**Product:** LTO-5 tape drive in a sled for the back of our tape library

**Who and why**
- Data centres run the library day and night. A technician must be able to exchange a failed drive from behind while the robot keeps working.

**Volume:** 20,000 a year

**Fit in the bay** (seen from behind, measured from the upper left M3 fixing hole, which is 32.5 mm above the bay's floor)
- Second M3 hole: 201 mm right, 19 mm down
- Socket for a card edge 31 mm wide and 1.6 mm thick: middle 190 mm right, 7.6 mm down; the edge ends 180.5 mm in front of the sled's seat on the chassis
- Cartridge mouth: middle 90.5 mm right, 7 mm down, 236.5 mm in front of the seat
- Way for the sled: 206 mm wide, roof 46 mm above the floor. The case is earthed to the roof.
- Back panel: 225 x 46 mm; nothing further than 40 mm behind the seat, cables aside
- The drive itself keeps the 5.25 inch half-height outline, 146 x 41.3 mm

**Connections**
- 8 Gb/s Fibre Channel on duplex LC; fibres bent no tighter than 30 mm
- Ethernet on RJ45
- 12 V from the socket, 40 W at most

**Cartridge and tape**
- LTO-5 cartridge, 105.4 x 102 x 21.5 mm
- 846 m of tape, 12.65 mm wide, 6.4 µm thick; up to 6 m/s and 1 N tension

**Use**
- Cartridge seated within 5 s of the robot letting go
- Ejected cartridge stands out 12 to 20 mm for the gripper
- With no power, hand tools can rewind the tape and free the cartridge
- Exchange by hand, without tools or loose parts, with the library live
- A stuck sled may be pulled with 150 N
- At most 2.5 kg without a cartridge

**Environment**
- Machine room. Air enters on the robot's side and leaves at the back, at most 20 K warmer.

**Design reasoning**

**Fitting two reels into a half-height box**

The outline gives me 146 x 41.3 mm. Covers of 0.6 mm leave 40.1 mm of height. The cartridge takes 105.4 x 102 x 21.5 mm, and I need a second reel for 846 m of tape. On a 36 mm hub the wound tape covers 846,000 x 0.0064 = 5,414 mm², so the full pack is 90.5 mm across. I make the flanges 94 mm.

Side by side, cartridge and reel need 199 mm, which is too wide. Stacked, they need 21.5 + 16.6 = 38.1 mm and leave 2 mm for motors that are 6.4 mm thick. In line they need 196 mm. I make the drive 214 mm long, with the cartridge in front, the take-up reel behind it, and the head and rollers along the left side.

The mouth's position then leaves 22.5 mm between the drive and the rear plate. A 40 x 40 x 28 mm fan doesn't fit there, so it goes outside the plate. With its guard and screw heads it ends 32.9 mm behind the seat. A 56 mm twin fan would break the 40 mm limit.

The optical port has the same problem. A port square in the plate needs about 28 mm for the adapter and its inner plug, then 30 mm for the fibre's bend. I turn the port 35 degrees in a hood that stands out of the plate. The fibres then need only a 55 degree bend, 30 x (1 - sin 35°) = 12.8 mm deep, and reach the transceiver's axis 22 mm in front of the plate's outer face.

**Taking the cartridge in and down**

The cartridge must run level and then drop onto its drive coupling. Two motors could do that, but they could also get out of step. I use one conveyor with a 35 mm stroke. The shuttle follows it for 20 mm, then pins in 13 degree slots push the shuttle 3.5 mm straight down during the last 15 mm. Ejected, the cartridge stands 16 mm out of the bezel.

An M3 x 0.5 screw would need 70 turns, or 42 s at 100 rpm. A brass worm on an acetal sector of a 28-tooth wheel needs 5.5 turns, or 3.3 s. I allow 14 N on the conveyor, an estimate. At the end of the swing that is 14 x 24.5 / cos² 35.5° = 518 N mm on the arm and 18.5 N mm at the worm, or about 48 with a friction of 0.1 in the teeth and at the worm's hubs. The motor stalls at 120, and I allow half of that for the few seconds of a stroke.

The worm's lead angle is 5.7 degrees. That is only just self-locking when greased, so the gearbox must help to hold.

Frame, conveyor and shuttle are galvanised sheet, 1 mm, 1 mm and 0.8 mm, nested with 0.3 mm play a side. A progressive die suits them at this volume, and it pierces the slots while the blank is flat.

**Bringing the tape to the reel**

An acetal leader block carries two hooks. A small turntable, turned by a slot in the conveyor, swings it 85 degrees so that the hooks take the necks of the cartridge's leader pin. The take-up reel then winds in a film leader, and the block's posts follow grooves in the deck and in a moulded lid. At the reel the block fills a pocket and completes the round of the hub.

I take the pin as 19.5 x 3 mm with 1.6 mm necks. That must be confirmed against the format standard before block and tracks are tooled.

Four aluminium rollers guide the tape on a 12.7 mm face, 0.05 mm more than its width. A stepper and screw move the head 4.5 mm either way. A voice coil moves it a further 0.3 mm either way on two 0.06 mm stainless flexures.

At 6 m/s the empty hub turns at 333 rad/s. A motor that gives 35 N mm at 1.2 A makes 9.7 V at that speed, and 1 N of tension adds 0.62 A x 2 ohm = 1.2 V. That is 11 V of the 12 available, with little left for friction and acceleration.

**One deck for all the datums**

Reel axes, posts, head shafts and the cartridge's pads must agree. A folded steel deck would need a separate fitted seat for each of them. I die-cast the deck in A380 with a 2 mm floor and drafted walls. The motors' screw holes and the tape path's holes are then machined from below in one set-up.

The main board lies over the take-up reel and forms the floor of an air duct 7.2 mm high. The controller chip carries a 35 x 42 mm extruded heat sink with 13 fins, 0.5 mm below the cover.

**The sled**

The tray is 1 mm galvanised steel with a shelf beside the drive. Under the shelf hangs the interface board, whose tongue enters the socket. It is also to fuse the 12 V supply and ramp it up. That circuit is still to be designed, from a fuse that carries 2.9 A to a ramp slow enough for the boards' capacitors, and the model doesn't have it.

The rear plate is 1.5 mm steel, zinc plated after stamping, and joined to the tray by tabs and nine blind rivets. Two sprung thumbscrews stay captive in ferrules. Undone, their tips lie 0.5 mm inside the plate; driven home, they reach 4 mm beyond it. A stainless arch on the rear cover stands 46.8 mm above the floor, so the roof presses it down 0.8 mm.

The handle is 8 mm aluminium rod with two M4 screws from inside. For 150 N at mid-span, even taken as a simple beam, the rod sees 150 x 30 / 4 / 50 = 22 MPa. The screws also clamp a 40 mm wide flange of the tray. Alone, that flange would see 150 x 6.5 / 6.7 = 146 MPa at its bend, near yield for soft sheet. The plate shares the load, but I want this tested.

Where Ethernet is used, the jack's dust cap would be a loose part. A strap 1 mm thick, riveted to the rear plate, therefore holds it. To leave the jack the cap needs 18.6 mm of strap, and the strap's bent way gives it 18.8 mm.

As sheared, the edges of the tray, rear plate, covers, fan guard, port hood and the interface board's shield could cut whoever carries the sled or pulls its handle. Their blanks are brushed on both faces, before bending and plating, until the edges are rounded to about 0.2 mm. The model draws these edges square.

Plastic parts are moulded, and the reel's hub is milled true afterwards. Pins are cold-headed, and rollers and worm turned. I buy the motors, head, fan, bearings, connectors, transceiver and screws.

**Order of assembly**

1. Press posts, locating pins and shafts into the deck; fit motors, coupling, take-up reel, rollers and head.
2. Add leader block, lid, turntable and the two boards.
3. Build the loader aside, screw it in, and mesh arm and worm.
4. Add the bezel and covers.
5. Fit ferrules and port hood to the rear plate and rivet it to the tray; add handle, jack, dust cap with its strap, fan, interface board and thumbscrews.
6. Screw the drive in from below, plug the cables, and close the rear cover.

**Check against the brief**

- Drive outline: met, 146 x 41.3 mm.
- Holes, socket and mouth: met, at 201/19, 190/7.6/180.5 and 90.5/7/236.5 mm from the first hole and the seat.
- Way: met, 204.7 mm wide. Back panel: met, 219.5 x 44 mm. Behind the seat: met, 32.9 mm.
- Earthing: the arch touches, but by only 0.8 mm; to be tested with the bay's tolerance, which the buyer must still give.
- Fibre bend: 30 mm in the main bend. Beyond it each fibre shifts about 1.4 mm sideways to meet the transceiver's port; the radius there is to be tested. Data rate and Ethernet: not yet met. The main board's wide data buses have still to be laid out, and the model has the board without them; then both are to be tested.
- Power: not shown. The parts' ratings add up to 35 W, or 2.9 A, without converter losses, and a starting reel motor can draw 12 / 2 = 6 A. The main board must limit that.
- Seating: 3.3 s at the motor's 100 rpm; to be tested under load. If that is its no-load speed, 14 N makes it about 4.8 s, too near 5, and a stronger motor is needed. Ejected cartridge: met, 16 mm.
- Tape length: met, a 90.5 mm pack in 94 mm flanges. Tape speed: to be tested, with about 1 V in hand for losses still to be summed. Tension: 1 N on the full pack takes 45 N mm, or 1.55 A, above the motor's listed 35 N mm. Its maker must confirm that load, or I change the motor.
- No power: two hex keys, one through the tray's floor once the sled is out of its bay, and one through the bezel. The second also turns the load motor's gearbox backwards, so this is to be tested; if it jams, the worm needs a slip clutch. A full tape means some 4,000 turns of the reel, so it is slow.
- Exchange by hand: met as to tools and loose parts, as the screws are captive and the dust cap stays on its strap. Live insertion: not yet met; the circuit that fuses and ramps the 12 V must be designed first, and then tested.
- 150 N pull: to be tested, once the plate's share is worked out; if that is too small, the flange needs ribs.
- Mass: met, about 2.1 kg.
- Day and night: no life is worked out yet for fan, motors and bearings.
- Air: 35 W at 20 K needs 1.5 l/s. The fan gives 7.5 l/s in free air; the flow through the duct is to be tested.

One more weak spot stays open: there is no dust filter. Unless the buyer can vouch for clean air, the bezel must get one.

design.py (build123d, millimetres) builds the pieces and their assembly, and ends with product, the parts list, where each made piece names the folder of its shop programs. Its other words: bodies: what moves as one, the first standing still; joins: how the copies of a body hold; joints: a tree, each at 0 in the pose drawn; stops: copies that meet at the end of a range; loops: pins that close a linkage; couples: gears, screws, belts and cables; followers: pushed along until they touch; springs: their two ends; cables: drawn only; order: each copy with the way it comes from, and how far; show: about six seconds of the product at work; along: threaded on before the wire is fixed; pushed: stays until it is moved on; part_of: the larger machine; yearly: how many are made in a year; spec: the ratings, loads, sizes and flows of such a product; aside: pushed off its place meanwhile; tools: tool points with their payload. Part 1 of 3:

FILE: design.py
"""Half-height LTO-5 tape drive in its library sled. The rear plate's outer face is y = 0, the drive's left side x = 0."""
from math import acos, atan, cos, degrees, pi, radians, sin, tan

from build123d import *


# Drive: 5.25 inch half-height outline
DRIVE_W, DRIVE_H, DRIVE_Y, DRIVE_Z = 146, 41.3, (24, 238), 1.1
TOP = DRIVE_Z + DRIVE_H
COVER_T, COVER_BEND, COVER_SEAM, SEAM_GAP = 0.6, 1.2, 36, 0.5
RECESS, WELL_D, WELL_BLEND, CORNER_WELL = 2.2, 7, 1, (8.5, 40)  # the well in the rear corner reaches to this x and y
SLIT = 0.8  # parts each well from the flange, which runs on past it at full height
COVER_SCREWS = [(4.7, 35.7), (4.7, 159), (141.3, 55.7), (141.3, 121.5)]
COVER_RIBS, COVER_LANCES = (219, 229.5), [(4.5, 205), (24.5, 205)]  # each lance is a dent and a window
COVER_TABS, TAB_TOP = [(133, 147), (214, 228)], 41.2  # tabs of the bottom cover that rise through the top cover's bend; the front one on both sides
SEAM_NOTCHES, NOTCH_TOP = [(23, 30), (52, 61), (118, 128), (129.5, 239)], 38  # in the right flange; the bottom cover fills all but the first
LONG_NOTCH, FLANGE_TONGUE = [(189, NOTCH_TOP), (186, 41), (156, 41), (153, NOTCH_TOP)], ((81.5, 87.5), (38.2, 41), 0.8)  # (y, y), (z, z), slit; the tongue stays in the flange's plane
BOTTOM_SCREWS, BOTTOM_DIMPLE = [(x, y) for x in (72, 112) for y in (37, 228)], (5, 1.9, 2.4)
DRIVE_SCREWS, TRAY_DIMPLE = [(x, y) for x in (14, 132) for y in (100, 226)], (7, 2.7, 3.4)  # top, height, hole

# Rear plate, places as (x, z)
PLATE_T, PLATE_X, PLATE_H = 1.5, (-15.5, 204), 44
FAN_AT, FAN_S, FAN_T, FAN_PITCH, FAN_BORE, FAN_FLANGE, GUARD_T = (44.5, 22), 40, 28, 32, 37.4, 4, 1  # 40 mm fan seat
FAN_BOLTS = [(FAN_AT[0] + s * FAN_PITCH / 2, FAN_AT[1] - s * FAN_PITCH / 2) for s in (-1, 1)]
GUARD_SCREWS = [(FAN_AT[0] + s * FAN_PITCH / 2, FAN_AT[1] + s * FAN_PITCH / 2) for s in (-1, 1)]
GUARD_SINK, GUARD_RINGS, GUARD_SPOKE = (5.6, 4.4), (18, 13, 11, 5.5), 2
GUARD_WIDER, GUARD_WALL = 4, (28.5, 26.5)  # on the left it folds back to the plate, over the fan's lead: height, and length
FAN_LEAD = (23, 14.5)
HANDLE_AT, HANDLE_SPAN, HANDLE_D, HANDLE_REACH, HANDLE_R, HANDLE_TAP = (85, 7), 30, 8, 26.5, 11.5, 10  # bend radius
HANDLE_SCREWS = [(HANDLE_AT[0] + s * HANDLE_SPAN / 2, HANDLE_AT[1]) for s in (-1, 1)]
JACK_AT, JACK_FACE, JACK_PITCH = (82, 21.7), (17, 14.5), 25.5  # RJ45 jack
JACK_MOUTH, DUST_CAP, DUST_CAP_T = (-4.6, 2.2), (-4.7, 6.4), 0.8  # lower and upper edges, from the jack's middle
JACK_SCREWS = [(JACK_AT[0] + s * JACK_PITCH / 2, JACK_AT[1]) for s in (-1, 1)]
TRAY_RIVETS = [(6.3, 28.3), (6.3, 12.5), (78.5, 6), (155.5, 8.6), (169, 28.2)]
SMALL_RIVETS, SMALL_RIVET_HOLE = [(x + 5 * k, 6) for x in (14, 88) for k in (0, 1)], 2.5  # two pairs with domed heads
STRAP_RIVET, STRAP_T, STRAP_W = (95, 31), 1, 3  # a fifth small rivet holds the dust cap's strap
HOOD_RIVET, RIVET_HOLE, RIVET_HEAD = (101, 24.6), 3.1, 5.5
REAR_COVER_SCREWS = [(87, 38), (17, 22.7)]
LIGHT_AT, THUMB_AT = (185.7, 27), [(-5.5, 32.5), (195.5, 13.5)]
FERRULE_D, FERRULE_L = 6.3, 7.5
FERRULE_NECK, FERRULE_BORES, FERRULE_WEB = 5.5, (4.6, 4.5), (4.1, 4.9)  # a bore that takes the clip opened over the thread, one for the spring
THUMB_TRAVEL, THUMB_HEAD, THUMB_TIP, THUMB_THREAD, CAP_D, CAP_L = 4.5, (5.8, 2.5), 1, 4.2, 10, 8  # the M3 tip draws back into the plate
THUMB_SHANK, CLIP_GROOVE, CLIP_D = 2.9, (2.32, 0.6), 3.8
THUMB_SPRING = (4.2, 0.3, FERRULE_L + THUMB_TRAVEL - FERRULE_WEB[1])  # outside, wire, fitted length
HOOD_T, HOOD_X, HOOD_Z, HOOD_ANGLE, HOOD_WALL = 0.8, (106.5, 143.3), (11, 36.3), 35, 26.5
LC_Z, LC_BODY, LC_SCREWS, LC_PITCH, LC_PORT, LC_DROP = 20, (12.8, 9.4), 18, 6.25, 4.69, -1.2  # duplex LC adapter

# Tray and what it carries
TRAY_T, TRAY_X, TRAY_END, SHELF, SHELF_X = 1, (-0.8, 146.8), 239, 37.7, 202
WALL_TABS, SHELF_TABS = [(TRAY_X[0], 20), (TRAY_X[1], 18.2)], (159.5, 184.7)
SHELF_HOLES, PLATE_HOLES = [(176, 16), (176, 35)], [(-5.5, 5), (200, 5)]
FLAP_SCREW, REAR_COVER_T = (154, 9.5), 0.8
SPRING_X, SPRING_W, SPRING_T, SPRING_SLOTS = 70.5, 9, 0.1, [(5, 10), (15, 20)]
STANDOFF_D = 5.4
STANDOFFS, STANDOFF_L = [(195.5, 41.5), (195.5, 147.5), (173.5, 147.5)], 12
CARD_X, CARD_Y, CARD_T, TONGUE = (151, 202), (5, 171), 1.6, (169, 200, 182)
CARD_TOP = SHELF - STANDOFF_L
CARD_Z = CARD_TOP - CARD_T
CARD_OUTLINE = [(CARD_X[0], CARD_Y[0]), (CARD_X[1], CARD_Y[0]), (CARD_X[1], CARD_Y[1]), (TONGUE[1], CARD_Y[1]), (TONGUE[1], TONGUE[2]), (TONGUE[0], TONGUE[2]), (TONGUE[0], CARD_Y[1]), (CARD_X[0], CARD_Y[1])]
CARD_CORNER, CARD_HOLE, DRIVE_PLUG, FAN_PLUG = 1, 3.2, (165, 30), (193, 24)
SHIELD_T, SHIELD_DIMPLE = 0.8, (6, 2.4, 3.4)
CABLE_WAY, GROMMET_HOLE = (14, 27), 12

# Deck
DECK_X, DECK_Y, DECK_Z, DECK_WALL, DRAFT = (0.8, 145.2), (24.8, 235.8), (7, 9), 3.1, 1.5
FLOOR, UNDER, DECK_TOP = DECK_Z[1], 5, TOP - RECESS - COVER_T
REAR_WALL, REAR_WALL_TOP = [(3, 32.5), (69, 32.5), (79, 28), (143, 28)], 33  # its middle line; it shuts the tape's room off from the fan
BEZEL_SCREWS, KEY_WAY, LEAD_HOLE = [(34, 231), (96, 231)], 5, (118, 122)
BEZEL_X = (1.4, 144.6)  # 0.8 off the covers, which leaves room for the gate's vestige

# Loader. LTO cartridge: 105.4 x 102 x 21.5
CART_W, CART_L, CART_H, CART_Z = 105.4, 102, 21.5, 11.5
SUPPLY = (85, 183)
CART_Y = SUPPLY[1] - CART_L / 2
SHUTTLE_T, LOADER_T, PLAY, OVERTRAVEL, LIP_GAP = 0.8, 1, 0.3, 0.5, 0.7  # the shuttle sinks clear of the cartridge, which stays on the deck's pads
SHUTTLE_Z, LIP_Z = CART_Z - OVERTRAVEL, CART_Z + CART_H + LIP_GAP
SHUTTLE_HALF = CART_W / 2 + PLAY + SHUTTLE_T  # half widths over the walls
CONVEYOR_HALF = SHUTTLE_HALF + PLAY + LOADER_T
FRAME_HALF = CONVEYOR_HALF + PLAY + LOADER_T
RUN, DROP, CAM_RUN = 20, 3.5, 15
STROKE = RUN + CAM_RUN
CAM_PINS, CAM_Z, GUIDE_PINS, GUIDE_Z = (150, 194), 20, (137, 190), 30
PIN_D, PIN_NECK, SLOT, BRIDGE = 3, 2.2, 3.2, 39.3  # slots, worm and sector are greased
FRAME_SCREWS, LOADER_SEAT = [(SUPPLY[0] + s * 40, y) for s in (-1, 1) for y in (150, 212)], 4.7
DOOR_TAB, DOOR_REACH, STOP_W = (156, (24, 30)), 4.6, 12  # the tab also stops a cartridge that is turned sideways
HOLD_DOWNS, HOLD_DOWN_T = [(SUPPLY[0] + s * 49.8, 195) for s in (-1, 1)], 0.3
DETENTS, DETENT_DIMPLE, DETENT_TONGUE = [(SUPPLY[0] + s * 40, 154) for s in (-1, 1)], (4, 0.8), (9, (149, 195))
LOCATORS, PAD_D = [(SUPPLY[0] + s * 33, 139) for s in (-1, 1)], 6
PADS = LOCATORS + [(SUPPLY[0], 229)]
LIFT_FROM, LIFT_TO = Vector(SUPPLY[0], 78, BRIDGE - LOADER_T / 2), Vector(SUPPLY[0], CART_Y - SHUTTLE_T, 36.3)
LIFT_TONGUE = STOP_W + 9
LIFT_SPRING = (3.2, 0.35, round((LIFT_TO - LIFT_FROM).length - 0.2, 1))
SENSOR, CART_SENSOR, LEADER_SENSOR, READER = (4, 6, 1), (59.5, CART_Y + RUN + 1.5), (33.8, 128), ((40, 68), (226, 234))
MODULE, TEETH, WORM_PITCH_D, WORM_L = 0.8, 28, 8, 10
WORM_HUB_D, WORM_HUBS, END_PLAY = 5.4, (6.8, 4.5), 0.2  # the hubs' ends thrust on the motor's bracket and on the deck
PIVOT, ARM_REACH, ARM_Z, ARM_TOP, WORM_Z = (24.2, 209), 24.5, 32, 41, 34
ARM_RIB, ARM_RIB_ANGLE, PIVOT_RIB = 1.2, 50, (22, 2.5, 7)  # the pivot's rib: length, thickness, height
SWING = degrees(atan(STROKE / 2 / ARM_REACH))
DRIVE_PIN = (PIVOT[0] + ARM_REACH, PIVOT[1] - STROKE / 2)
WORM_X, BRACKET_T = PIVOT[0] - (MODULE * TEETH + WORM_PITCH_D) / 2, 1.5
MOTOR_Y, THRUST_Y = PIVOT[1] - WORM_L / 2 - WORM_HUBS[0] - END_PLAY - BRACKET_T, PIVOT[1] + WORM_L / 2 + WORM_HUBS[1] + END_PLAY
BRACKET_SCREWS, MOTOR_TAPS, REEL_WAY = [(10.5, 186.5), (19, 178.5)], (-4.5, 4.5), 42

# Tape path. Tape 12.65 wide
TAPE_Z, TAKE_UP, REEL_D, REEL_GAP, REEL_T = CART_Z + CART_H / 2, (91, 78), 94, 13.4, 1.6
HUB_D, HUB_FLAT, POCKET, LEADER_GROOVE = 36, 14.25, (-7, 6.6), (2.2, 0.3)  # the leader, 2 wide, winds in a groove under the tape
ROTOR_TOP, ROTOR_PCD, MOTOR_D, MOTOR_PCD, SPIGOT, HUB_T, HUB_PLATE_T, EAR_T, COUPLING_D = 10.2, 11, 48, 56, 5, 1.2, 0.8, 0.8, 38
BEARING_FLANGE, STEPPER_EAR, STEPPER_D = 0.8, 0.8, 15
ROLLERS, ROLLER_D, ROLLER_FACE, ROLLER_RIM, ROLLER_BORE = [(31, 118), (34, 96), (34, 58), (43.3, 47)], 12, 12.7, 0.8, 6.99
ROLLER_L = ROLLER_FACE + 2 * ROLLER_RIM
ROLLER_Z, POST_D, POST_JOURNAL, POST_FOOT, POST_L, POST_THREAD = TAPE_Z - ROLLER_L / 2, 3, 2.99, 6, 28.7, 3.3
ROLLER_SPRING = (4.2, 0.4, ROLLER_Z - BEARING_FLANGE - FLOOR)

# Threading. LTO leader pin: 19.5 x 3, with a neck beyond each edge of the tape; heights count from the tape's middle
LEADER_PIN_L, LEADER_PIN_D, NECK_D, NECK_Z = 19.5, 3, 1.6, (7.1, 8.7)
PARK, HOOK_REACH, HOOK_SEAT, HOOK_Z = (41, 128), 7, 0.35, (7.45, 8.35)
LEADER_PIN = (PARK[0], PARK[1] + HOOK_REACH)
BLOCK_X, BLOCK_NOSE = (-2.2, 1.6), 3.2
TRACK, TRACK_R = [PARK, (PARK[0], 112.6), (21, 98.9), (34.5, 77), (22.1, 56.9), (42.4, 33.2), (55.5, 45.2)], 9.6
TRACK_W, GROOVE, GROOVE_DEPTH, POST_DEEPER, CHANNEL_T = 6, 3.4, 1.4, 1.4, 2.5
PIN_RAMP, PIN_RAMP_ANGLE = 0.6, 27
TRACK_TOP, CHANNEL_Z = TAPE_Z - HOOK_Z[1] - 0.3, TAPE_Z + HOOK_Z[1] + 0.3
CHANNEL_SCREWS, STEPPER_WAY = [(14, 124), (51, 121), (16, 106), (22, 39.5)], (8.5, 49.5)
LATCH_D, LATCH_Z, LATCH_CRANK, LATCH_TURN = 7.2, 36.7, 4.5, 85

# Head actuator
HEAD_Y, HEAD_TIP, HEAD_STROKE, FINE_STROKE = 77, 28.7, 4.5, 0.3
SHAFTS, LEAD_SCREW, STEPPER_PITCH, STEPPER_TURN = [(13, 67), (13, 88)], (13, 55), 20, 120
FLEXURE_X, FLEXURE_Z, FLEXURE_T, COIL_X = (7, 22.5), (TAPE_Z - 8, TAPE_Z + 8), 0.06, 14.5
CARRIAGE_Z, NUT_Z, BUSH_Z, BUSH_D = (17.5, 19.5), (16.5, 22.5), (FLOOR + HEAD_STROKE, CHANNEL_Z - HEAD_STROKE), 3.03
CARRIAGE_SPRING, BIAS_MAGNET, BIAS_AT = (7.8, 0.5, CHANNEL_Z - CARRIAGE_Z[1]), (4, 3), (SHAFTS[1][0] - 4.5, SHAFTS[1][1])

# The drive's boards. The main board is the roof of the take-up reel's room and the floor of the air duct
BOARD_X, BOARD_Y, BOARD_Z, BOARD_T = (42, 142), (26.5, 125), CHANNEL_Z + CHANNEL_T, 1.2
BOARD_NOTCHES = [((137.5, 143), (51.5, 60)), ((137.5, 143), (117, 126)), ((81, 89), (110, 126)), ((41, 57), (116, 126))]
BOARD_SCREWS, BOARD_HOLE, BOARD_TOP = [(61, 33), (133, 31), (134, 113), (61.5, 120.5)], 2.7, BOARD_Z + BOARD_T  # the first stands in the rear wall, clear of the tape to a full reel
CHIP_AT, CHIP_S, CHIP_H = (116, 70), 17, 1.8
SINK_W, SINK_L, SINK_H, SINK_BASE, SINK_FIN, SINK_FINS = 35, 42, 4.9, 1.3, 1, 13  # 3 clear of the conveyor's tongue, which runs beside it
PLUGS = {"port": (50, 31.5), "power": (76, 31.8), "Ethernet": (93, 30), "stepper": (45.5, 54), "head": (47, 74), "load": (45.5, 93), "reader": (45.5, 102.5), "leader": (45.5, 111),
         "cartridge": (72, 121.5), "supply": (100, 120.5), "take-up": (120, 120.5)}
SFP_AT, SFP_L, SFP_AXIS, FIBRE_R, LC_PLUG = (52.7, 22.2), 48.8, 4, 30, 13  # the cage's mouth; a behind-the-wall LC plug stands 13 out of its port
PORT_X, PORT_Y, PORT_T, PORT_TOP = (1.6, 46), (6, 30.7), 1.6, LC_Z + LC_DROP - SFP_AXIS
PORT_SCREWS, PORT_PLUG = [(8, 10.5), (40, 10.5)], (22, 11)

COLLAR_H = {0.8: 1, 1: 1.1, 1.5: 1.3}  # an M3 collar is as high as its sheet's metal gives: 3.6 to 5.6 turns of thread
KNURL = 0.05  # a knurl stands so much over its hole, a side
CUT = Mode.SUBTRACT
OUT, FLIP = Rot(90, 0, 0), Rot(180, 0, 0)  # a piece's +z out of the rear plate, or down
ROTOR_SCREWS = [p.position for p in PolarLocations(ROTOR_PCD / 2, 3)]
MOTOR_EARS = [p.position for p in PolarLocations(MOTOR_PCD / 2, 3, 90)]
MOTOR_SCREWS = [(x + p.X, y + p.Y) for x, y in (SUPPLY, TAKE_UP) for p in MOTOR_EARS]
STEPPER_SCREWS = [tuple(p.position + LEAD_SCREW)[:2] for p in PolarLocations(STEPPER_PITCH / 2, 2, STEPPER_TURN)]
HOOD_APEX = Vector(HOOD_X[0] + HOOD_WALL * sin(radians(HOOD_ANGLE)), -HOOD_WALL * cos(radians(HOOD_ANGLE)), LC_Z)
HOOD_FACE = (HOOD_X[1] - HOOD_APEX.X) / cos(radians(HOOD_ANGLE))
PORT = Pos(HOOD_APEX) * Rot(0, 0, HOOD_ANGLE) * Pos(HOOD_FACE / 2, 0, 0) * OUT  # middle of the hood's face


def about(middle, size):
    return middle - size / 2, middle + size / 2


def on_plate(at, y=0):
    return Pos(at[0], y, at[1]) * OUT


def block(xs, ys, zs, mode=Mode.ADD):
    with Locations((xs[0], ys[0], zs[0])):
        Box(xs[1] - xs[0], ys[1] - ys[0], zs[1] - zs[0], align=Align.MIN, mode=mode)


def pegs(places, d, root, tip, draft=0, mode=Mode.ADD):
    """Upright rounds from z = root to z = tip, d across at the tip."""
    h = abs(tip - root)
    with Locations(*[Pos(*tuple(p)[:2], (root + tip) / 2) * Rot(180 * (tip < root), 0, 0) for p in places]):
        Cone(d / 2 + h * tan(radians(draft)), d / 2, h, mode=mode) if draft else Cylinder(d / 2, h, mode=mode)


def peg(d, root, tip, draft=0, mode=Mode.ADD):
    pegs([(0, 0)], d, root, tip, draft, mode)


def holes(places, d, depth=10):
    with Locations(*places):
        Cylinder(d / 2, depth, mode=CUT)


def fold(axis, span, t, points, radii=None):
    """A bent strip of thickness t along an axis, from its middle line; the inside radii are t unless given."""
    with BuildSketch(mode=Mode.PRIVATE) as section:
        with BuildLine():
            FilletPolyline(*points, radius=[r + t / 2 for r in radii] if radii else 1.5 * t)
        trace(line_width=t)
    plane = {"x": Plane.YZ.offset(span[0]), "y": Plane.XZ.offset(-span[1]), "z": Plane.XY.offset(span[0])}[axis]
    extrude(plane * section.sketch, span[1] - span[0], dir=plane.z_dir)


def dimples(places, z, t, d, h, hole=0):
    """Round embosses that rise from a sheet whose underside is at z."""
    pegs(places, d, z + t, z + t + h, 45)
    pegs(places, d, z, z + h, 45, CUT)
    if hole:
        pegs(places, hole, z, z + t + h, mode=CUT)


def collars(places, t, d=3):
    """Drawn and tapped collars; each place lies on the face that the collar rises from."""
    h = COLLAR_H[t]
    with Locations(*[p * Pos(0, 0, h / 2) for p in places]):
        Cylinder((d + t) / 2, h)
    holes(places, d, 4)


def turned(*profile):
    """A round piece from its (r, z) outline."""
    with BuildPart() as piece:
        with BuildSketch(Plane.XZ):
            Polygon(*profile, align=None)
        revolve(axis=Axis.Z)
    return piece.part


def tube(outer, wall, length):
    return turned((outer / 2 - wall, 0), (outer / 2, 0), (outer / 2, length), (outer / 2 - wall, length))


def cross(size):
    """Outline of a cross recess."""
    a, b = size / 2, size / 8
    return [(x * c - y * s, x * s + y * c) for c, s in ((1, 0), (0, 1), (-1, 0), (0, -1)) for x, y in ((a, -b), (a, b), (b, b))]


def band(width, points=TRACK, radius=TRACK_R):
    """A strip with round ends along a path."""
    with BuildSketch(mode=Mode.PRIVATE) as strip:
        with BuildLine():
            FilletPolyline(*points, radius=radius)
            offset(amount=width / 2)
        make_face()
    return strip.sketch


def track_mouth(*widths):
    """The track's end at the reel, as wide as given 6 before it and at it."""
    way = Vector(TRACK[-1]) - TRACK[-2]
    with BuildSketch(mode=Mode.PRIVATE) as mouth:
        with Locations(Pos(*TRACK[-1]) * Rot(0, 0, degrees(atan(way.Y / way.X)))):
            a, b = [w / 2 for w in widths]
            Polygon((-6, -a), (0, -b), (4, -b), (4, b), (0, b), (-6, a), align=None)
    return mouth.sketch


def groove_outlines():
    """Toward the reel it ends in a funnel."""
    return band(GROOVE), track_mouth(GROOVE - 1, GROOVE + 2.6)


def reel_room(face, way):
    """Cuts a track back from the reel, and bevels its face for the block that comes back. way: -1 for the lower track, 1 for the upper."""
    r = REEL_D / 2 + 1
    with Locations(Pos(*TAKE_UP, face)):
        add(turned((0, -way), (r + 4, -way), (r + 4, 0), (r, 0.8 * way), (r - 0.2, 4.6 * way), (0, 4.6 * way)), mode=CUT)

# ---------------------------------------------------------------- sled
def make_rear_plate():
    left, right = PLATE_X
    with BuildPart() as plate:
        with BuildSketch(Plane.XZ):
            Polygon((-10, 0), (159, 0), (160.5, 1.5), (right, 1.5), (right, PLATE_H), (left, PLATE_H), (left, 21), (-10, 19.5), align=None)
            fillet(vertices(), 0.8)
            with Locations(FAN_AT):
                Circle(FAN_BORE / 2, mode=CUT)
            SlotCenterPoint((FAN_LEAD[0] + 3, FAN_LEAD[1]), FAN_LEAD, 1.8, mode=CUT)  # the fan's lead is laid in from the bore
            with Locations(JACK_AT):
                Rectangle(JACK_FACE[0] + 0.4, JACK_FACE[1] + 0.4, mode=CUT)
            with Locations((sum(HOOD_X) / 2 - 0.4, sum(HOOD_Z) / 2)):
                Rectangle(HOOD_X[1] - HOOD_X[0] + 2.2, HOOD_Z[1] - HOOD_Z[0] + 0.4, mode=CUT)
            with Locations(*[(x, SHELF - TRAY_T / 2) for x in SHELF_TABS]):
                SlotOverall(9.4, 1.5, mode=CUT)
            with Locations(*WALL_TABS):
                SlotOverall(7, 1.5, rotation=90, mode=CUT)
            for places, d in ((HANDLE_SCREWS, 4.5), (JACK_SCREWS + REAR_COVER_SCREWS, 3.4), (THUMB_AT, FERRULE_NECK), ([LIGHT_AT, FAN_LEAD], 3), (SMALL_RIVETS + [STRAP_RIVET], SMALL_RIVET_HOLE), (PLATE_HOLES, 2)):
                with Locations(*places):
                    Circle(d / 2, mode=CUT)
        extrude(amount=-PLATE_T)
        with Locations(*[on_plate(p) for p in TRAY_RIVETS + [HOOD_RIVET]]):
            CounterSinkHole(RIVET_HOLE / 2, RIVET_HEAD / 2, PLATE_T, 120)
        collars([on_plate(p, PLATE_T) * FLIP for p in FAN_BOLTS], PLATE_T)
    return plate.part


def make_tray():
    t, (left, right), shelf = TRAY_T, TRAY_X, SHELF - TRAY_T / 2
    face, root = PLATE_T + t / 2, PLATE_T + 3 * t
    with BuildPart() as tray:
        fold("y", (PLATE_T, TRAY_END), t, [(left, COVER_SEAM - 1), (left, t / 2), (right, t / 2), (right, shelf), (SHELF_X, shelf)])
        with BuildSketch(Plane.XY.offset(SHELF - t)):  # the nose leads the sled into its bay
            Polygon((175, TRAY_END), (SHELF_X, 185), (SHELF_X + 1.3, 194), (SHELF_X + 1.3, TRAY_END - 1), (199, 241), (199, 243), (198, 244), (196, 244), (195, 241), (179, 241), align=None)
        extrude(amount=t)
        for x0, x1, top in ((10.5, 23, 10.5), (65, 105, 12)):  # flanges for the rivets and the handle
            block((x0 - t, x1 + t), (0, root), (0, t), CUT)
            fold("x", (x0, x1), t, [(root, t / 2), (face, t / 2), (face, top)])
        for x, tip, z0, z1 in ((left, 10, 24, COVER_SEAM - 1), (left, 10, 8.5, 16), (right, 160, 4.5, 13)):
            block(about(x, t), (0, root), (z0 - t, z1 + t), CUT)
            fold("z", (z0, z1), t, [(x, root), (x, face), (tip, face)])
        block((164.5, 174.5), (0, root), about(shelf, t), CUT)
        fold("x", (165.5, 173.5), t, [(root, shelf), (face, shelf), (face, 24)])
        for x, z in WALL_TABS:
            block(about(x, t), (0, PLATE_T), about(z, 6))
        for x in SHELF_TABS:
            block(about(x, 8.4), (0, PLATE_T), about(shelf, t))
        block(about(right, t), (0, PLATE_T + HOOD_T), (23.5, 33.5), CUT)  # traps the hood's flange
        holes([on_plate(p, face) for p in TRAY_RIVETS], RIVET_HOLE, t)
        holes([on_plate(p, face) for p in SMALL_RIVETS], SMALL_RIVET_HOLE, t)
        holes([on_plate(p, face) for p in HANDLE_SCREWS], 4.5, t)
        holes([Pos(right, *CABLE_WAY) * Rot(0, 90, 0)], GROMMET_HOLE, t)
        holes([(*p, shelf) for p in SHELF_HOLES], 4, t)
        holes([SUPPLY], KEY_WAY)  # a key rewinds the tape by hand
        holes([(*p, shelf) for p in STANDOFFS], STANDOFF_D, t)
        collars([Pos(*FLAP_SCREW, SHELF - t) * FLIP], t)
        dimples(DRIVE_SCREWS, 0, t, *TRAY_DIMPLE)
    return tray.part


def make_rear_cover():
    t, (y0, y1) = REAR_COVER_T, (PLATE_T, DRIVE_Y[0] - 0.2)
    top, face, root = TOP - t / 2, PLATE_T + t / 2, PLATE_T + 3 * t
    with BuildPart() as cover:
        fold("y", (y0, y1), t, [(t / 2, COVER_SEAM + 1), (t / 2, top), (DRIVE_W - t / 2, top), (DRIVE_W - t / 2, SHELF + t / 2), (160.5, SHELF + t / 2)])
        fillet(edges().filter_by(Axis.Z).group_by(Axis.X)[-1], 1.5)
        for x0, x1, low in ((63.5, 96.5, 33.5), (12, 22, 18)):
            block((x0 - t, x1 + t), (0, root), about(top, t), CUT)
            fold("x", (x0, x1), t, [(root, top), (face, top), (face, low)])
        for ys in SPRING_SLOTS:
            block(about(SPRING_X, SPRING_W + 1), ys, about(top, t), CUT)
        holes([(*FLAP_SCREW, SHELF)], 3.4, 2)
        collars([on_plate(p, PLATE_T + t) * FLIP for p in REAR_COVER_SCREWS], t)
    return cover.part


def make_ground_spring():
    """An arch that the bay's roof presses down; one foot is welded, the other slides. Its origin is under the cover."""
    t, half, slope = SPRING_T, 7.2, tan(radians(50))
    with BuildPart() as spring:
        fold("x", about(0, SPRING_W), t, [(-8.5, -t / 2), (-half, -t / 2), (0, half * slope), (half, -t / 2), (11, -t / 2)], (4 * t, 6, 4 * t))
    return spring.part


def make_fan_guard():
    t, half, (height, length) = GUARD_T, FAN_S / 2, GUARD_WALL
    wall, root = t / 2 - half - GUARD_WIDER, 2 * t - half - GUARD_WIDER
    with BuildPart() as guard:
        with BuildSketch(mode=Mode.PRIVATE) as windows:
            for r, mode in zip(GUARD_RINGS, (Mode.ADD, CUT, Mode.ADD, CUT)):
                Circle(r, mode=mode)
            with PolarLocations(0, 2, 0, 180):
                Rectangle(FAN_S, GUARD_SPOKE, mode=CUT)
            fillet(vertices(), 0.6)
        with BuildSketch():
            with Locations((root, -half)):
                Rectangle(half, half + height / 2, align=Align.MIN)
            fillet(vertices().group_by(Axis.Y)[0].sort_by(Axis.X)[0], 5)
            RectangleRounded(FAN_S, FAN_S, 3)
            add(windows.sketch, mode=CUT)
        extrude(amount=t)
        fold("y", about(0, height), t, [(-half, t / 2), (wall, t / 2), (wall, -length)])
        holes([(s * FAN_PITCH / 2, -s * FAN_PITCH / 2) for s in (-1, 1)], 3.4)
        with Locations(*[(s * FAN_PITCH / 2, s * FAN_PITCH / 2, GUARD_T) for s in (-1, 1)]):
            CounterSinkHole(GUARD_SINK[1] / 2, GUARD_SINK[0] / 2, GUARD_T, 90)
    return guard.part


def make_handle():
    half = HANDLE_SPAN / 2
    with BuildPart() as handle:
        with BuildLine(Plane.XZ):
            FilletPolyline((-half, 0), (-half, HANDLE_REACH), (half, HANDLE_REACH), (half, 0), radius=HANDLE_R)
        with BuildSketch(Pos(-half, 0, 0)):
            Circle(HANDLE_D / 2)
        sweep()
        pegs([(-half, 0), (half, 0)], 4, 0, HANDLE_TAP, mode=CUT)
        pegs([(-half, 0), (half, 0)], 3.3, 0, HANDLE_TAP + 2, mode=CUT)
    return handle.part


def make_port_hood():
    t, (z0, z1), lean = HOOD_T, HOOD_Z, tan(radians(HOOD_ANGLE))
    back, side = PLATE_T + t / 2, HOOD_X[1] - t / 2
    corner = Pos(HOOD_APEX.X, HOOD_APEX.Y) * Rot(0, 0, HOOD_ANGLE)  # x along the face, y back along the long wall
    apex = (corner * Pos(t / 2, t / 2)).position
    knee, heel = (side, apex.Y + (side - apex.X) * lean), (apex.X - (back - apex.Y) * lean, back)
    with BuildPart(mode=Mode.PRIVATE) as lids:
        for z, inward in ((z0 + t / 2, 1), (z1 - t / 2, -1)):
            fold("y", (0, HOOD_WALL), t, [(t / 2, z + 3 * inward), (t / 2, z), (40, z)])
        block((0, t), (3 * t, HOOD_WALL), (z0 + 2 * t, z1 - 2 * t))
        block((0, 3 * t), (0, 3 * t), HOOD_Z, CUT)
        block((13.9, 19.6), (0, t + 0.4), (z1 - t, z1), CUT)
    with BuildPart() as hood:
        add(corner * lids.part)
        block((HOOD_X[1], 160), (-30, 30), HOOD_Z, CUT)
        block((HOOD_X[0] + 2.5, 160), (PLATE_T, 30), HOOD_Z, CUT)
        inside = (corner * Pos(t / 2, 6)).position
        fold("z", (z0 + t + 0.1, z1 - t - 0.1), t, [(inside.X, inside.Y), (apex.X, apex.Y), knee, (side, 0)])
        fold("z", about(HOOD_RIVET[1], 10), t, [(inside.X, inside.Y), heel, (HOOD_RIVET[0] - 3.2, back)])
        fold("z", (24, 33), t, [(side, -1), (side, back), (150, back)])
        with Locations(PORT):
            Box(LC_BODY[0] + 0.3, LC_BODY[1] + 0.3, 2 * t, mode=CUT)
        with Locations(corner * Pos(14.25, 0, z1 - 2 * t)):  # tongue that locks into the lid
            Box(5, t, 2 * t, align=Align.MIN)
        holes([PORT * Pos(s * LC_SCREWS / 2, 0) for s in (-1, 1)], 2.3, 2 * t)
        holes([on_plate(HOOD_RIVET, back)], RIVET_HOLE, t)
    return hood.part


def make_ferrule():
    """Its knurled neck clinches into the plate; the clinch's undercut is left out."""
    r, neck, (low, high), (z0, z1) = FERRULE_D / 2, FERRULE_NECK / 2 + KNURL, [d / 2 for d in FERRULE_BORES], FERRULE_WEB
    return turned((low, -PLATE_T), (neck, -PLATE_T), (neck, 0), (r, 0), (r, FERRULE_L), (high, FERRULE_L), (high, z1), (1.6, z1), (1.6, z0), (low, z0))


def make_thumbscrew():
    """Its origin is on the plate's outer face, with the screw undone."""
    seat, (d, h), r, neck, end = FERRULE_L + THUMB_TRAVEL, THUMB_HEAD, THUMB_SHANK / 2, CLIP_GROOVE[0] / 2, THUMB_THREAD - THUMB_TIP
    z0, z1 = FERRULE_WEB[0] - CLIP_GROOVE[1], FERRULE_WEB[0]
    with BuildPart() as screw:
        add(turned((0, -THUMB_TIP), (1.5, -THUMB_TIP), (1.5, end), (r, end), (r, z0), (neck, z0), (neck, z1), (r, z1), (r, seat), (d / 2, seat), (d / 2, seat + h), (0, seat + h)))
        with BuildSketch(Plane.XY.offset(seat + h)):
            Polygon(*cross(3.6), align=None)
        extrude(amount=-1.6, mode=CUT)
    return screw.part


def make_thumbscrew_cap():
    """Moulded over the screw's head; its origin is in the head's top face."""
    with BuildPart() as cap:
        with BuildSketch(Plane.XY.offset(-CAP_L)):
            Polygon(*[Vector(CAP_D / 2 - 0.3 * (k % 2), 0).rotate(Axis.Z, 4.5 * k) for k in range(80)], align=None)  # forty flutes
        extrude(amount=CAP_L - 1, taper=0.5)
        peg(CAP_D - 1.2, -1, 0, 10)
        peg(FERRULE_D + 0.4, -CAP_L, -THUMB_HEAD[1], 0.6, CUT)
        peg(THUMB_HEAD[0], -THUMB_HEAD[1], 0, mode=CUT)
    return cap.part


def make_thumbscrew_spring():
    return tube(*THUMB_SPRING)


def make_light_pipe():
    with BuildPart() as pipe:
        peg(4.2, 0, 1.4)
        fillet(edges().sort_by(Axis.Z)[-1], 1.2)
        peg(2.85, 0, -4.5, 0.5)
        with Locations((0, 0, -1)), PolarLocations(1.4, 6):  # crush ribs
            Box(0.3, 0.5, 2)
    return pipe.part


def make_interface_board():
    with BuildPart() as board:
        with BuildSketch():
            Polygon(*CARD_OUTLINE, align=None)
            fillet(vertices(), CARD_CORNER)
        extrude(amount=CARD_T)
        holes(STANDOFFS, CARD_HOLE)
    return board.part


def make_board_shield():
    t = SHIELD_T
    z, (x0, x1) = CARD_Z - SHIELD_DIMPLE[1] - t, (CARD_X[0], CARD_X[1] + 1.4)
    with BuildPart() as shield:
        fold("y", CARD_Y, t, [(x0 + t / 2, CARD_Z), (x0 + t / 2, z + t / 2), (x1 - t / 2, z + t / 2), (x1 - t / 2, CARD_Z)])
        dimples(STANDOFFS, z, t, *SHIELD_DIMPLE)
    return shield.part


# ---------------------------------------------------------------- drive: case
def corners(us, vs):
    return [(us[0], vs[0]), (us[1], vs[0]), (us[1], vs[1]), (us[0], vs[1])]


def cover_form(inset):
    """The room under the top cover's outer face (0) or inner face (its thickness), before the rim is trimmed."""
    top, wider, ys = TOP - inset, 2 * inset * tan(radians(22.5)), (DRIVE_Y[0] - 3, DRIVE_Y[1] + 3)
    with BuildPart(mode=Mode.PRIVATE) as roof:
        block((-20, DRIVE_W + 20), (0, ys[1]), (COVER_SEAM - 3, top))
        with BuildSketch(Plane.XY.offset(top - RECESS)):
            with Locations((0, DRIVE_Y[0])):
                RectangleRounded(2 * CORNER_WELL[0] + wider, 2 * (CORNER_WELL[1] - DRIVE_Y[0]) + wider, 1.5 + wider / 2)
            for x, y in COVER_SCREWS[1:]:
                with Locations((x + (4 if x > DRIVE_W / 2 else -4), y)):
                    SlotCenterToCenter(8, WELL_D + wider)
        extrude(amount=RECESS, taper=-45, mode=CUT)
        fillet([e for w in faces().sort_by(Axis.Z)[-1].inner_wires() for e in w.edges()], WELL_BLEND + COVER_T - inset)
        fillet(faces().filter_by(Plane.XY).filter_by_position(Axis.Z, *about(top - RECESS, 0.1)).edges(), WELL_BLEND + inset)
        for xs in ((-20, COVER_BEND), (DRIVE_W - COVER_BEND, DRIVE_W + 20)):  # the wells end where the bends begin
            block(xs, (0, ys[1]), (COVER_SEAM - 3, top))
    with BuildPart() as form:
        block((inset, DRIVE_W - inset), ys, (COVER_SEAM - 3, top))
        fillet(edges().filter_by(Axis.Y).group_by(Axis.Z)[-1], COVER_BEND - inset)
        add(roof.part, mode=Mode.INTERSECT)
        with BuildSketch(Plane.XY.offset(top - 0.5)):
            with Locations(*[(SUPPLY[0] + 2, y) for y in COVER_RIBS]):
                SlotOverall(CART_W + wider, 3 + wider)
            with Locations(*COVER_LANCES):
                RectangleRounded(3 + wider, 4 + wider, 0.5 + wider / 2)
        extrude(amount=0.5, taper=-45, mode=CUT)
    return form.part


def tongue_slit():
    """Outline of the slit round the flange's tongue, whose root is below."""
    (y0, y1), (z0, z1), w = FLANGE_TONGUE
    return [(y0, z0), (y0 + w, z0), (y0 + w, z1 - w), (y1 - w, z1 - w), (y1 - w, z0), (y1, z0), (y1, z1), (y0, z1)]


COVER_HOLES = [(COVER_SCREWS, 2.9, TOP - RECESS), ([(20, 72)], 5, TOP)]
COVER_WINDOWS = [((3.5, 8), about(y, 1.8)) for y in (26.8, 29.6)] + [(about(x, 4), (y - 5, y - 2)) for x, y in COVER_LANCES]  # (x, x), (y, y)
LEFT_SLIT, RIGHT_SLIT = (COVER_T, COVER_T + SLIT), (DRIVE_W - COVER_T - SLIT, DRIVE_W - COVER_T)
WELL_SLITS = [(LEFT_SLIT, (DRIVE_Y[0] - 1, CORNER_WELL[1] + RECESS + 1))] + [(RIGHT_SLIT if x > DRIVE_W / 2 else LEFT_SLIT, about(y, WELL_D + 2 * RECESS + 2)) for x, y in COVER_SCREWS[1:]]
LEFT_FLANGE, RIGHT_FLANGE = (-1, LEFT_SLIT[1]), (RIGHT_SLIT[0], DRIVE_W + 1)
SEAM_CUTS = [(RIGHT_FLANGE, corners(ys, (COVER_SEAM - 1, NOTCH_TOP))) for ys in SEAM_NOTCHES] + [(RIGHT_FLANGE, LONG_NOTCH)]  # (x, x), outline in y and z
TAB_CUTS = [(side, corners(ys, (COVER_SEAM - 1, TOP + 1))) for side, tabs in ((RIGHT_FLANGE, COVER_TABS), (LEFT_FLANGE, COVER_TABS[1:])) for ys in tabs]
TONGUE_CUT = (RIGHT_FLANGE, tongue_slit())


def make_top_cover():
    with BuildPart() as cover:
        add(cover_form(0))
        add(cover_form(COVER_T), mode=CUT)
        block((0, DRIVE_W), DRIVE_Y, (COVER_SEAM, TOP), Mode.INTERSECT)
        for places, d, z in COVER_HOLES:
            holes([(*p, z) for p in places], d)
        for xs, ys in COVER_WINDOWS + WELL_SLITS:
            block(xs, ys, (COVER_SEAM, TOP), CUT)
        for (x0, x1), outline in SEAM_CUTS + TAB_CUTS + [TONGUE_CUT]:
            with BuildSketch(Plane.YZ.offset(x0)):
                Polygon(*outline, align=None)
            extrude(amount=x1 - x0, dir=(1, 0, 0), mode=CUT)
    return cover.part


def make_bottom_cover():
    """Its walls' tabs fill the notches of the top cover's flanges."""
    t, left, right = COVER_T, COVER_T / 2, DRIVE_W - COVER_T / 2
    with BuildPart() as cover:
        fold("y", DRIVE_Y, t, [(left, COVER_SEAM - 0.2), (left, DRIVE_Z + t / 2), (right, DRIVE_Z + t / 2), (right, COVER_SEAM - 0.2)])
        for side, x in ((LEFT_FLANGE, left), (RIGHT_FLANGE, right)):
            with BuildSketch(Plane.YZ.offset(x)):
                for xs, outline in SEAM_CUTS[1:] + TAB_CUTS:
                    if xs == side:
                        Polygon(*outline, align=None)
                offset(amount=-SEAM_GAP, kind=Kind.INTERSECTION)
                Polygon(*corners(DRIVE_Y, (0, TAB_TOP)), align=None, mode=Mode.INTERSECT)
            extrude(amount=t / 2, both=True)
            holes([Pos(x, sum(COVER_TABS[1]) / 2, 38.5) * Rot(0, 90, 0)], 2, t)
        holes(DRIVE_SCREWS, 13)
        holes([SUPPLY], KEY_WAY)
        dimples(BOTTOM_SCREWS, DRIVE_Z, t, *BOTTOM_DIMPLE)
    return cover.part


# Holes that are machined in the deck: places, diameter, z of the mouth, z of the far end
DECK_TAPS_TOP = [(COVER_SCREWS, 2.5, DECK_TOP, DECK_TOP - 6), (BOARD_SCREWS, 2.5, BOARD_Z, BOARD_Z - 5.5), (CHANNEL_SCREWS, 2.5, CHANNEL_Z, CHANNEL_Z - 5.5)]
DECK_TAPS_UNDER = [(DRIVE_SCREWS, 3, TRAY_T + TRAY_DIMPLE[1], FLOOR), (MOTOR_SCREWS, 2.5, UNDER, FLOOR), (PORT_SCREWS, 2.5, UNDER, PORT_TOP - PORT_T),
                   (BOTTOM_SCREWS, 2, DRIVE_Z + COVER_T + BOTTOM_DIMPLE[1], FLOOR), (BEZEL_SCREWS + STEPPER_SCREWS, 2, UNDER, FLOOR)]

DECK_SEATS = [(ROLLERS, 2.97, 4, FLOOR), (LOCATORS, 2.97, 3, CART_Z), (SHAFTS, 2.97, 3, FLOOR)]
PIVOT_SEATS, STEPPER_SEAT = [([PIVOT], 2.97, ARM_Z, ARM_Z - 8)], STEPPER_D + 0.04
DRILLS, DRILL_DEEPER = {2: 1.6, 2.5: 2.05, 3: 2.5, 2.97: 2.8}, 1


def lower_track():
    """The block's longer post stops at the deep groove's end, where a ramp lifts the leader pin to its cartridge; a stud bars the way of the block's nose once it is turned."""
    with BuildPart(mode=Mode.PRIVATE) as track:
        web = Pos(ROLLERS[3][0], REAR_WALL[0][1] + 2) * Face.make_rect(13, 3)  # fills the narrow gap to the rear wall
        for outline in (band(TRACK_W + 0.3), track_mouth(TRACK_W - 1, TRACK_W + 3.5), web):
            extrude(Pos(0, 0, FLOOR) * outline, TRACK_TOP - FLOOR, taper=2)
        pegs([Vector(0, -BLOCK_NOSE - 1.4).rotate(Axis.Z, 48) + PARK], 2.5, FLOOR, TRACK_TOP + 1.2, 2)
        for outline in groove_outlines():
            extrude(Pos(0, 0, TRACK_TOP - GROOVE_DEPTH - POST_DEEPER) * outline, GROOVE_DEPTH + POST_DEEPER + 0.5, taper=-DRAFT, mode=CUT)
        with BuildSketch(Plane.XY.offset(TRACK_TOP)):
            with Locations(PARK):
                Polygon(*[(s * (GROOVE / 2 + x), y) for s in (-1, 1) for x, y in ((0, 0), (0, 1), (1, 2), (2, 4))[::s]], align=None)
        mouth = extrude(amount=-GROOVE_DEPTH - PIN_RAMP, taper=DRAFT, mode=Mode.PRIVATE)
        ramp = Plane(Pos(PARK[0], PARK[1] + GROOVE / 2, TRACK_TOP - GROOVE_DEPTH - PIN_RAMP) * Rot(PIN_RAMP_ANGLE, 0, 0))
        add(mouth.split(ramp), mode=CUT)
        reel_room(TRACK_TOP, -1)
    return track.part


def deck_casting():
    (x0, x1), (y0, y1), (under, floor) = DECK_X, DECK_Y, DECK_Z
    left, right = (x0, x0 + DECK_WALL), (x1 - DECK_WALL, x1)
    ribs = [(left, DECK_Y), (right, DECK_Y), (DECK_X, (y0, y0 + 2.4)), (DECK_X, about(LOCATORS[0][1], 2.4))]
    with BuildPart() as deck:
        block(DECK_X, DECK_Y, DECK_Z)
        for walls, z, tip in (([(left, (REAR_WALL[0][1], y1)), (right, DECK_Y)], floor, DECK_TOP), (ribs, under, 3)):
            for xs, ys in walls:
                with BuildSketch(Plane.XY.offset(z)):
                    with Locations((sum(xs) / 2, sum(ys) / 2)):
                        Rectangle(xs[1] - xs[0], ys[1] - ys[0])
                extrude(amount=tip - z, taper=DRAFT)
        extrude(Pos(0, 0, floor) * band(3, REAR_WALL, 5), REAR_WALL_TOP - floor, taper=DRAFT)
        for places, _, tip, _ in DECK_TAPS_TOP + PIVOT_SEATS:
            pegs(places, 5.6, floor, tip, DRAFT)
        with BuildSketch(Plane.XY.offset(floor)):  # a rib backs the pivot's boss against the worm's push
            with Locations(PIVOT):
                SlotOverall(*PIVOT_RIB[:2], rotation=90)
        extrude(amount=PIVOT_RIB[2], taper=DRAFT)
        for z in (floor, under):
            roots = faces().filter_by(Plane.XY).filter_by_position(Axis.Z, *about(z, 0.1)).edges()
            fillet(roots.filter_by_position(Axis.Y, y0 + 0.1, y1 - 0.1).filter_by_position(Axis.X, x0 + 0.1, x1 - 0.1), 0.5)
        block((PORT_SCREWS[0][0] - 3.5, PORT_SCREWS[1][0] + 3.5), (PORT_Y[0], y0), DECK_Z)  # ledge of the port board
        for places, _, tip, _ in DECK_TAPS_UNDER + DECK_SEATS:
            pegs(places, 6, under, tip, 3)
        pegs(PORT_SCREWS, 5.6, floor, PORT_TOP - PORT_T, 3)
        pegs(PADS, PAD_D, floor, CART_Z, 3)  # the cartridge's height datum
        pegs(FRAME_SCREWS + BRACKET_SCREWS, 7.5, under, LOADER_SEAT, 3)
        pegs(FRAME_SCREWS + BRACKET_SCREWS, 4.6, floor, LOADER_SEAT, 1, CUT)
        add(lower_track())
        pegs([SUPPLY, TAKE_UP], MOTOR_D + 0.6, under, floor, 3, CUT)
        pegs([LEAD_SCREW], STEPPER_SEAT - 0.8, UNDER, floor, 3, CUT)
        pegs([LEAD_HOLE], GROMMET_HOLE, under, floor, 3, CUT)
        with BuildSketch(Plane.XY.offset(under)):  # the head dips through the floor
            with Locations((16.8, HEAD_Y)):
                RectangleRounded(24.8, 8.4, 2)
        extrude(amount=floor - under, taper=3, mode=CUT)
        with BuildSketch(Plane.XY.offset(floor)):  # cradle of the worm's far hub, with a way for the key
            with Locations((WORM_X - 1, THRUST_Y - 0.2)):
                RectangleRounded(12, 6, 1.5)
        extrude(amount=WORM_Z + 2 - floor, taper=1)
        for width, depth in ((WORM_HUB_D + 0.3, 4), (3.8, -4)):
            with BuildSketch(Plane.XZ.offset(-THRUST_Y)):
                SlotCenterPoint((WORM_X, WORM_Z + 1.5), (WORM_X, WORM_Z), width)
            extrude(amount=depth, mode=CUT)
        with BuildSketch(Plane.XY.offset(DECK_TOP)):  # slot for the motor bracket's tongue
            with Locations((x0 + DECK_WALL / 2, MOTOR_Y + BRACKET_T / 2)):
                Rectangle(2 * DECK_WALL, BRACKET_T + 0.55)
        extrude(amount=-8, taper=1, mode=CUT)
    return deck.part


def make_deck():
    with BuildPart() as deck:
        add(deck_casting())
        for places, d, mouth, end in DECK_TAPS_TOP + DECK_TAPS_UNDER + DECK_SEATS + PIVOT_SEATS:
            pegs(places, d, mouth, end, mode=CUT)
        for places, d, _, end in DECK_TAPS_TOP + PIVOT_SEATS:  # room for the tap's or reamer's lead
            pegs(places, DRILLS[d], end, end - DRILL_DEEPER, mode=CUT)
        pegs([LEAD_SCREW], STEPPER_SEAT, UNDER, FLOOR, mode=CUT)  # bored with the shafts' seats, so that screw and nut line up
    return deck.part


def make_bezel():
    """Its funnel ends no larger than the raised shuttle; a key through the round hole winds the loader by hand."""
    with BuildPart() as bezel:
        block(BEZEL_X, (DECK_Y[1], DRIVE_Y[1]), (DRIVE_Z + COVER_T + 0.4, TOP - COVER_T - 0.4))
        with BuildSketch(Plane.XZ.offset(-DECK_Y[1])):
            with Locations((SUPPLY[0], SHUTTLE_Z + DROP + 0.3 + CART_H / 2)):
                RectangleRounded(CART_W + 2 * PLAY, CART_H + 1, 1)
        extrude(amount=DECK_Y[1] - DRIVE_Y[1], taper=-30, mode=CUT)
        with BuildSketch(Plane.XZ.offset(-DECK_Y[1])):
            with Locations((16.5, 19.5)), GridLocations(0, 5, 1, 4):
                SlotOverall(24, 3.5)
            with Locations((21, 34.5)), GridLocations(0, 5, 1, 2):
                SlotOverall(15, 3.5)
            with Locations((WORM_X, WORM_Z)):
                Circle(KEY_WAY / 2)
        extrude(amount=DECK_Y[1] - DRIVE_Y[1], mode=CUT)
        for x, y in BEZEL_SCREWS:
            with BuildSketch(Plane.XZ.offset(-DECK_Y[1])):
                with Locations((x, UNDER - 0.7)):
                    Rectangle(9, 1.5)
            extrude(amount=DECK_Y[1] - y + 2.5, taper=0.6)
            block(about(x, 2.2), (y - 2.5, y + 1.2), (UNDER - 2, UNDER + 1), CUT)
    return bezel.part


def make_main_board():
    with BuildPart() as board:
        block(BOARD_X, BOARD_Y, (0, BOARD_T))
        for xs, ys in BOARD_NOTCHES:
            block(xs, ys, (0, BOARD_T), CUT)
        fillet(edges().filter_by(Axis.Z), CARD_CORNER)
        holes(BOARD_SCREWS, BOARD_HOLE)
    return board.part


def make_port_board():
    """Holds the transceiver at the drive's rear face, where it is reached under the rear cover."""
    with BuildPart() as board:
        block(PORT_X, PORT_Y, (0, PORT_T))
        holes(PORT_SCREWS, BOARD_HOLE)
        holes([(SFP_AT[0] - SFP_L + 6.2, y) for y in about(SFP_AT[1], 9.6)], 1.55)  # pegs of the SFP connector
    return board.part


def sink_section():
    with BuildSketch(mode=Mode.PRIVATE) as section:
        Rectangle(SINK_W, SINK_BASE, align=(Align.CENTER, Align.MIN))
        with GridLocations((SINK_W - SINK_FIN) / (SINK_FINS - 1), 0, SINK_FINS, 1):
            Rectangle(SINK_FIN, SINK_H, align=(Align.CENTER, Align.MIN))
        fillet(vertices(), 0.4)
    return section.sketch


def make_heat_sink():
    """The fins run with the air, along y."""
    with BuildPart() as sink:
        extrude(Plane.XZ * sink_section(), SINK_L / 2, both=True)
    return sink.part


# ---------------------------------------------------------------- drive: loader
def channel(half, t, base, tip):
    """Middle line of a U about the cartridge."""
    return [(SUPPLY[0] + s * (half - t / 2), z) for s, z in ((-1, tip), (-1, base), (1, base), (1, tip))]


def wall_slots(*runs):
    """Cuts slots for the pins through both walls, each from one (y, z) to another."""
    for a, b in runs:
        with BuildSketch(Plane.YZ, mode=Mode.PRIVATE) as slot:
            SlotCenterPoint(((a[0] + b[0]) / 2, (a[1] + b[1]) / 2), b, SLOT)
        extrude(slot.sketch, DRIVE_W, dir=(1, 0, 0), mode=CUT)


def pin_places(half, ys, z):
    return [Pos(SUPPLY[0] + s * half, y, z) * Rot(0, 90 * s, 0) for s in (-1, 1) for y in ys]


SHUTTLE_PINS = pin_places(SHUTTLE_HALF, CAM_PINS, CAM_Z)
CONVEYOR_PINS = pin_places(CONVEYOR_HALF, GUIDE_PINS, GUIDE_Z) + [Pos(*DRIVE_PIN, BRIDGE)]


def pin_holes(places, t):
    """Countersunk on the inner face, where the pins are staked flush."""
    with Locations(*[p * Pos(0, 0, -t) * FLIP for p in places]):
        CounterSinkHole(PIN_NECK / 2, PIN_D / 2, t, 90)


def make_loader_frame():
    t, end = LOADER_T, (SLOT - PIN_D) / 2
    with BuildPart() as frame:
        fold("y", (CART_Y, 229), t, channel(FRAME_HALF, t, FLOOR + t / 2, 36))
        wall_slots(*[((y, CAM_Z), (y, CAM_Z + DROP)) for y in CAM_PINS], *[((y, CAM_Z + DROP), (y + RUN + PLAY, CAM_Z + DROP)) for y in CAM_PINS])
        wall_slots(*[((y + end, GUIDE_Z), (y + STROKE - end, GUIDE_Z)) for y in GUIDE_PINS])
        block(about(SUPPLY[0], 98), (222, 229), about(FLOOR, 3), CUT)  # clear of the front pad and the reader
        block(about(CART_SENSOR[0], SENSOR[0] + 1), (CART_Y - 1, CART_SENSOR[1] + 4), about(FLOOR, 3), CUT)
        holes([(*SUPPLY, FLOOR)], REEL_WAY)
        holes([(*p, FLOOR) for p in LOCATORS], PAD_D + 0.5)
        collars([Pos(*p, FLOOR) * FLIP for p in FRAME_SCREWS], t)
    return frame.part


def make_conveyor():
    """The bent slot in one tongue turns the park latch before the cartridge lifts, and then locks it; the other tongue holds the lift spring."""
    t, (x, y), play, (middle, anchor, _) = LOADER_T, PARK, (SLOT - PIN_D) / 2, LIFT_FROM
    parked = Vector(LATCH_CRANK, 0).rotate(Axis.Z, LATCH_TURN) + PARK
    with BuildPart() as conveyor:
        fold("y", (CART_Y - 0.8, 200), t, channel(CONVEYOR_HALF, t, BRIDGE - t / 2, 15))
        wall_slots(*[((y - CAM_RUN, CAM_Z + DROP), (y + CAM_RUN / 20, CAM_Z - DROP / 20)) for y in CAM_PINS])
        block((x - 4, x + 10), (parked.Y - STROKE - 4.5, CART_Y), (BRIDGE - t, BRIDGE))
        block(about(middle, LIFT_TONGUE), (anchor - 5, CART_Y), (BRIDGE - t, BRIDGE))
        fillet(edges().filter_by(Axis.Z).group_by(Axis.Y)[0], 3)
        block(about(middle, STOP_W + 2), (anchor, CART_Y + 1), (BRIDGE - t, BRIDGE), CUT)
        cam = band(SLOT, [(x + LATCH_CRANK + 0.5, y - play), (parked.X - play, y - play), (parked.X - play, parked.Y - STROKE - 0.5)], 4.1)
        extrude(Pos(0, 0, BRIDGE - t) * cam, t, dir=(0, 0, 1), mode=CUT)
        holes([(middle, anchor - 2, BRIDGE)], 1.5)
        pin_holes(CONVEYOR_PINS, t)
    return conveyor.part
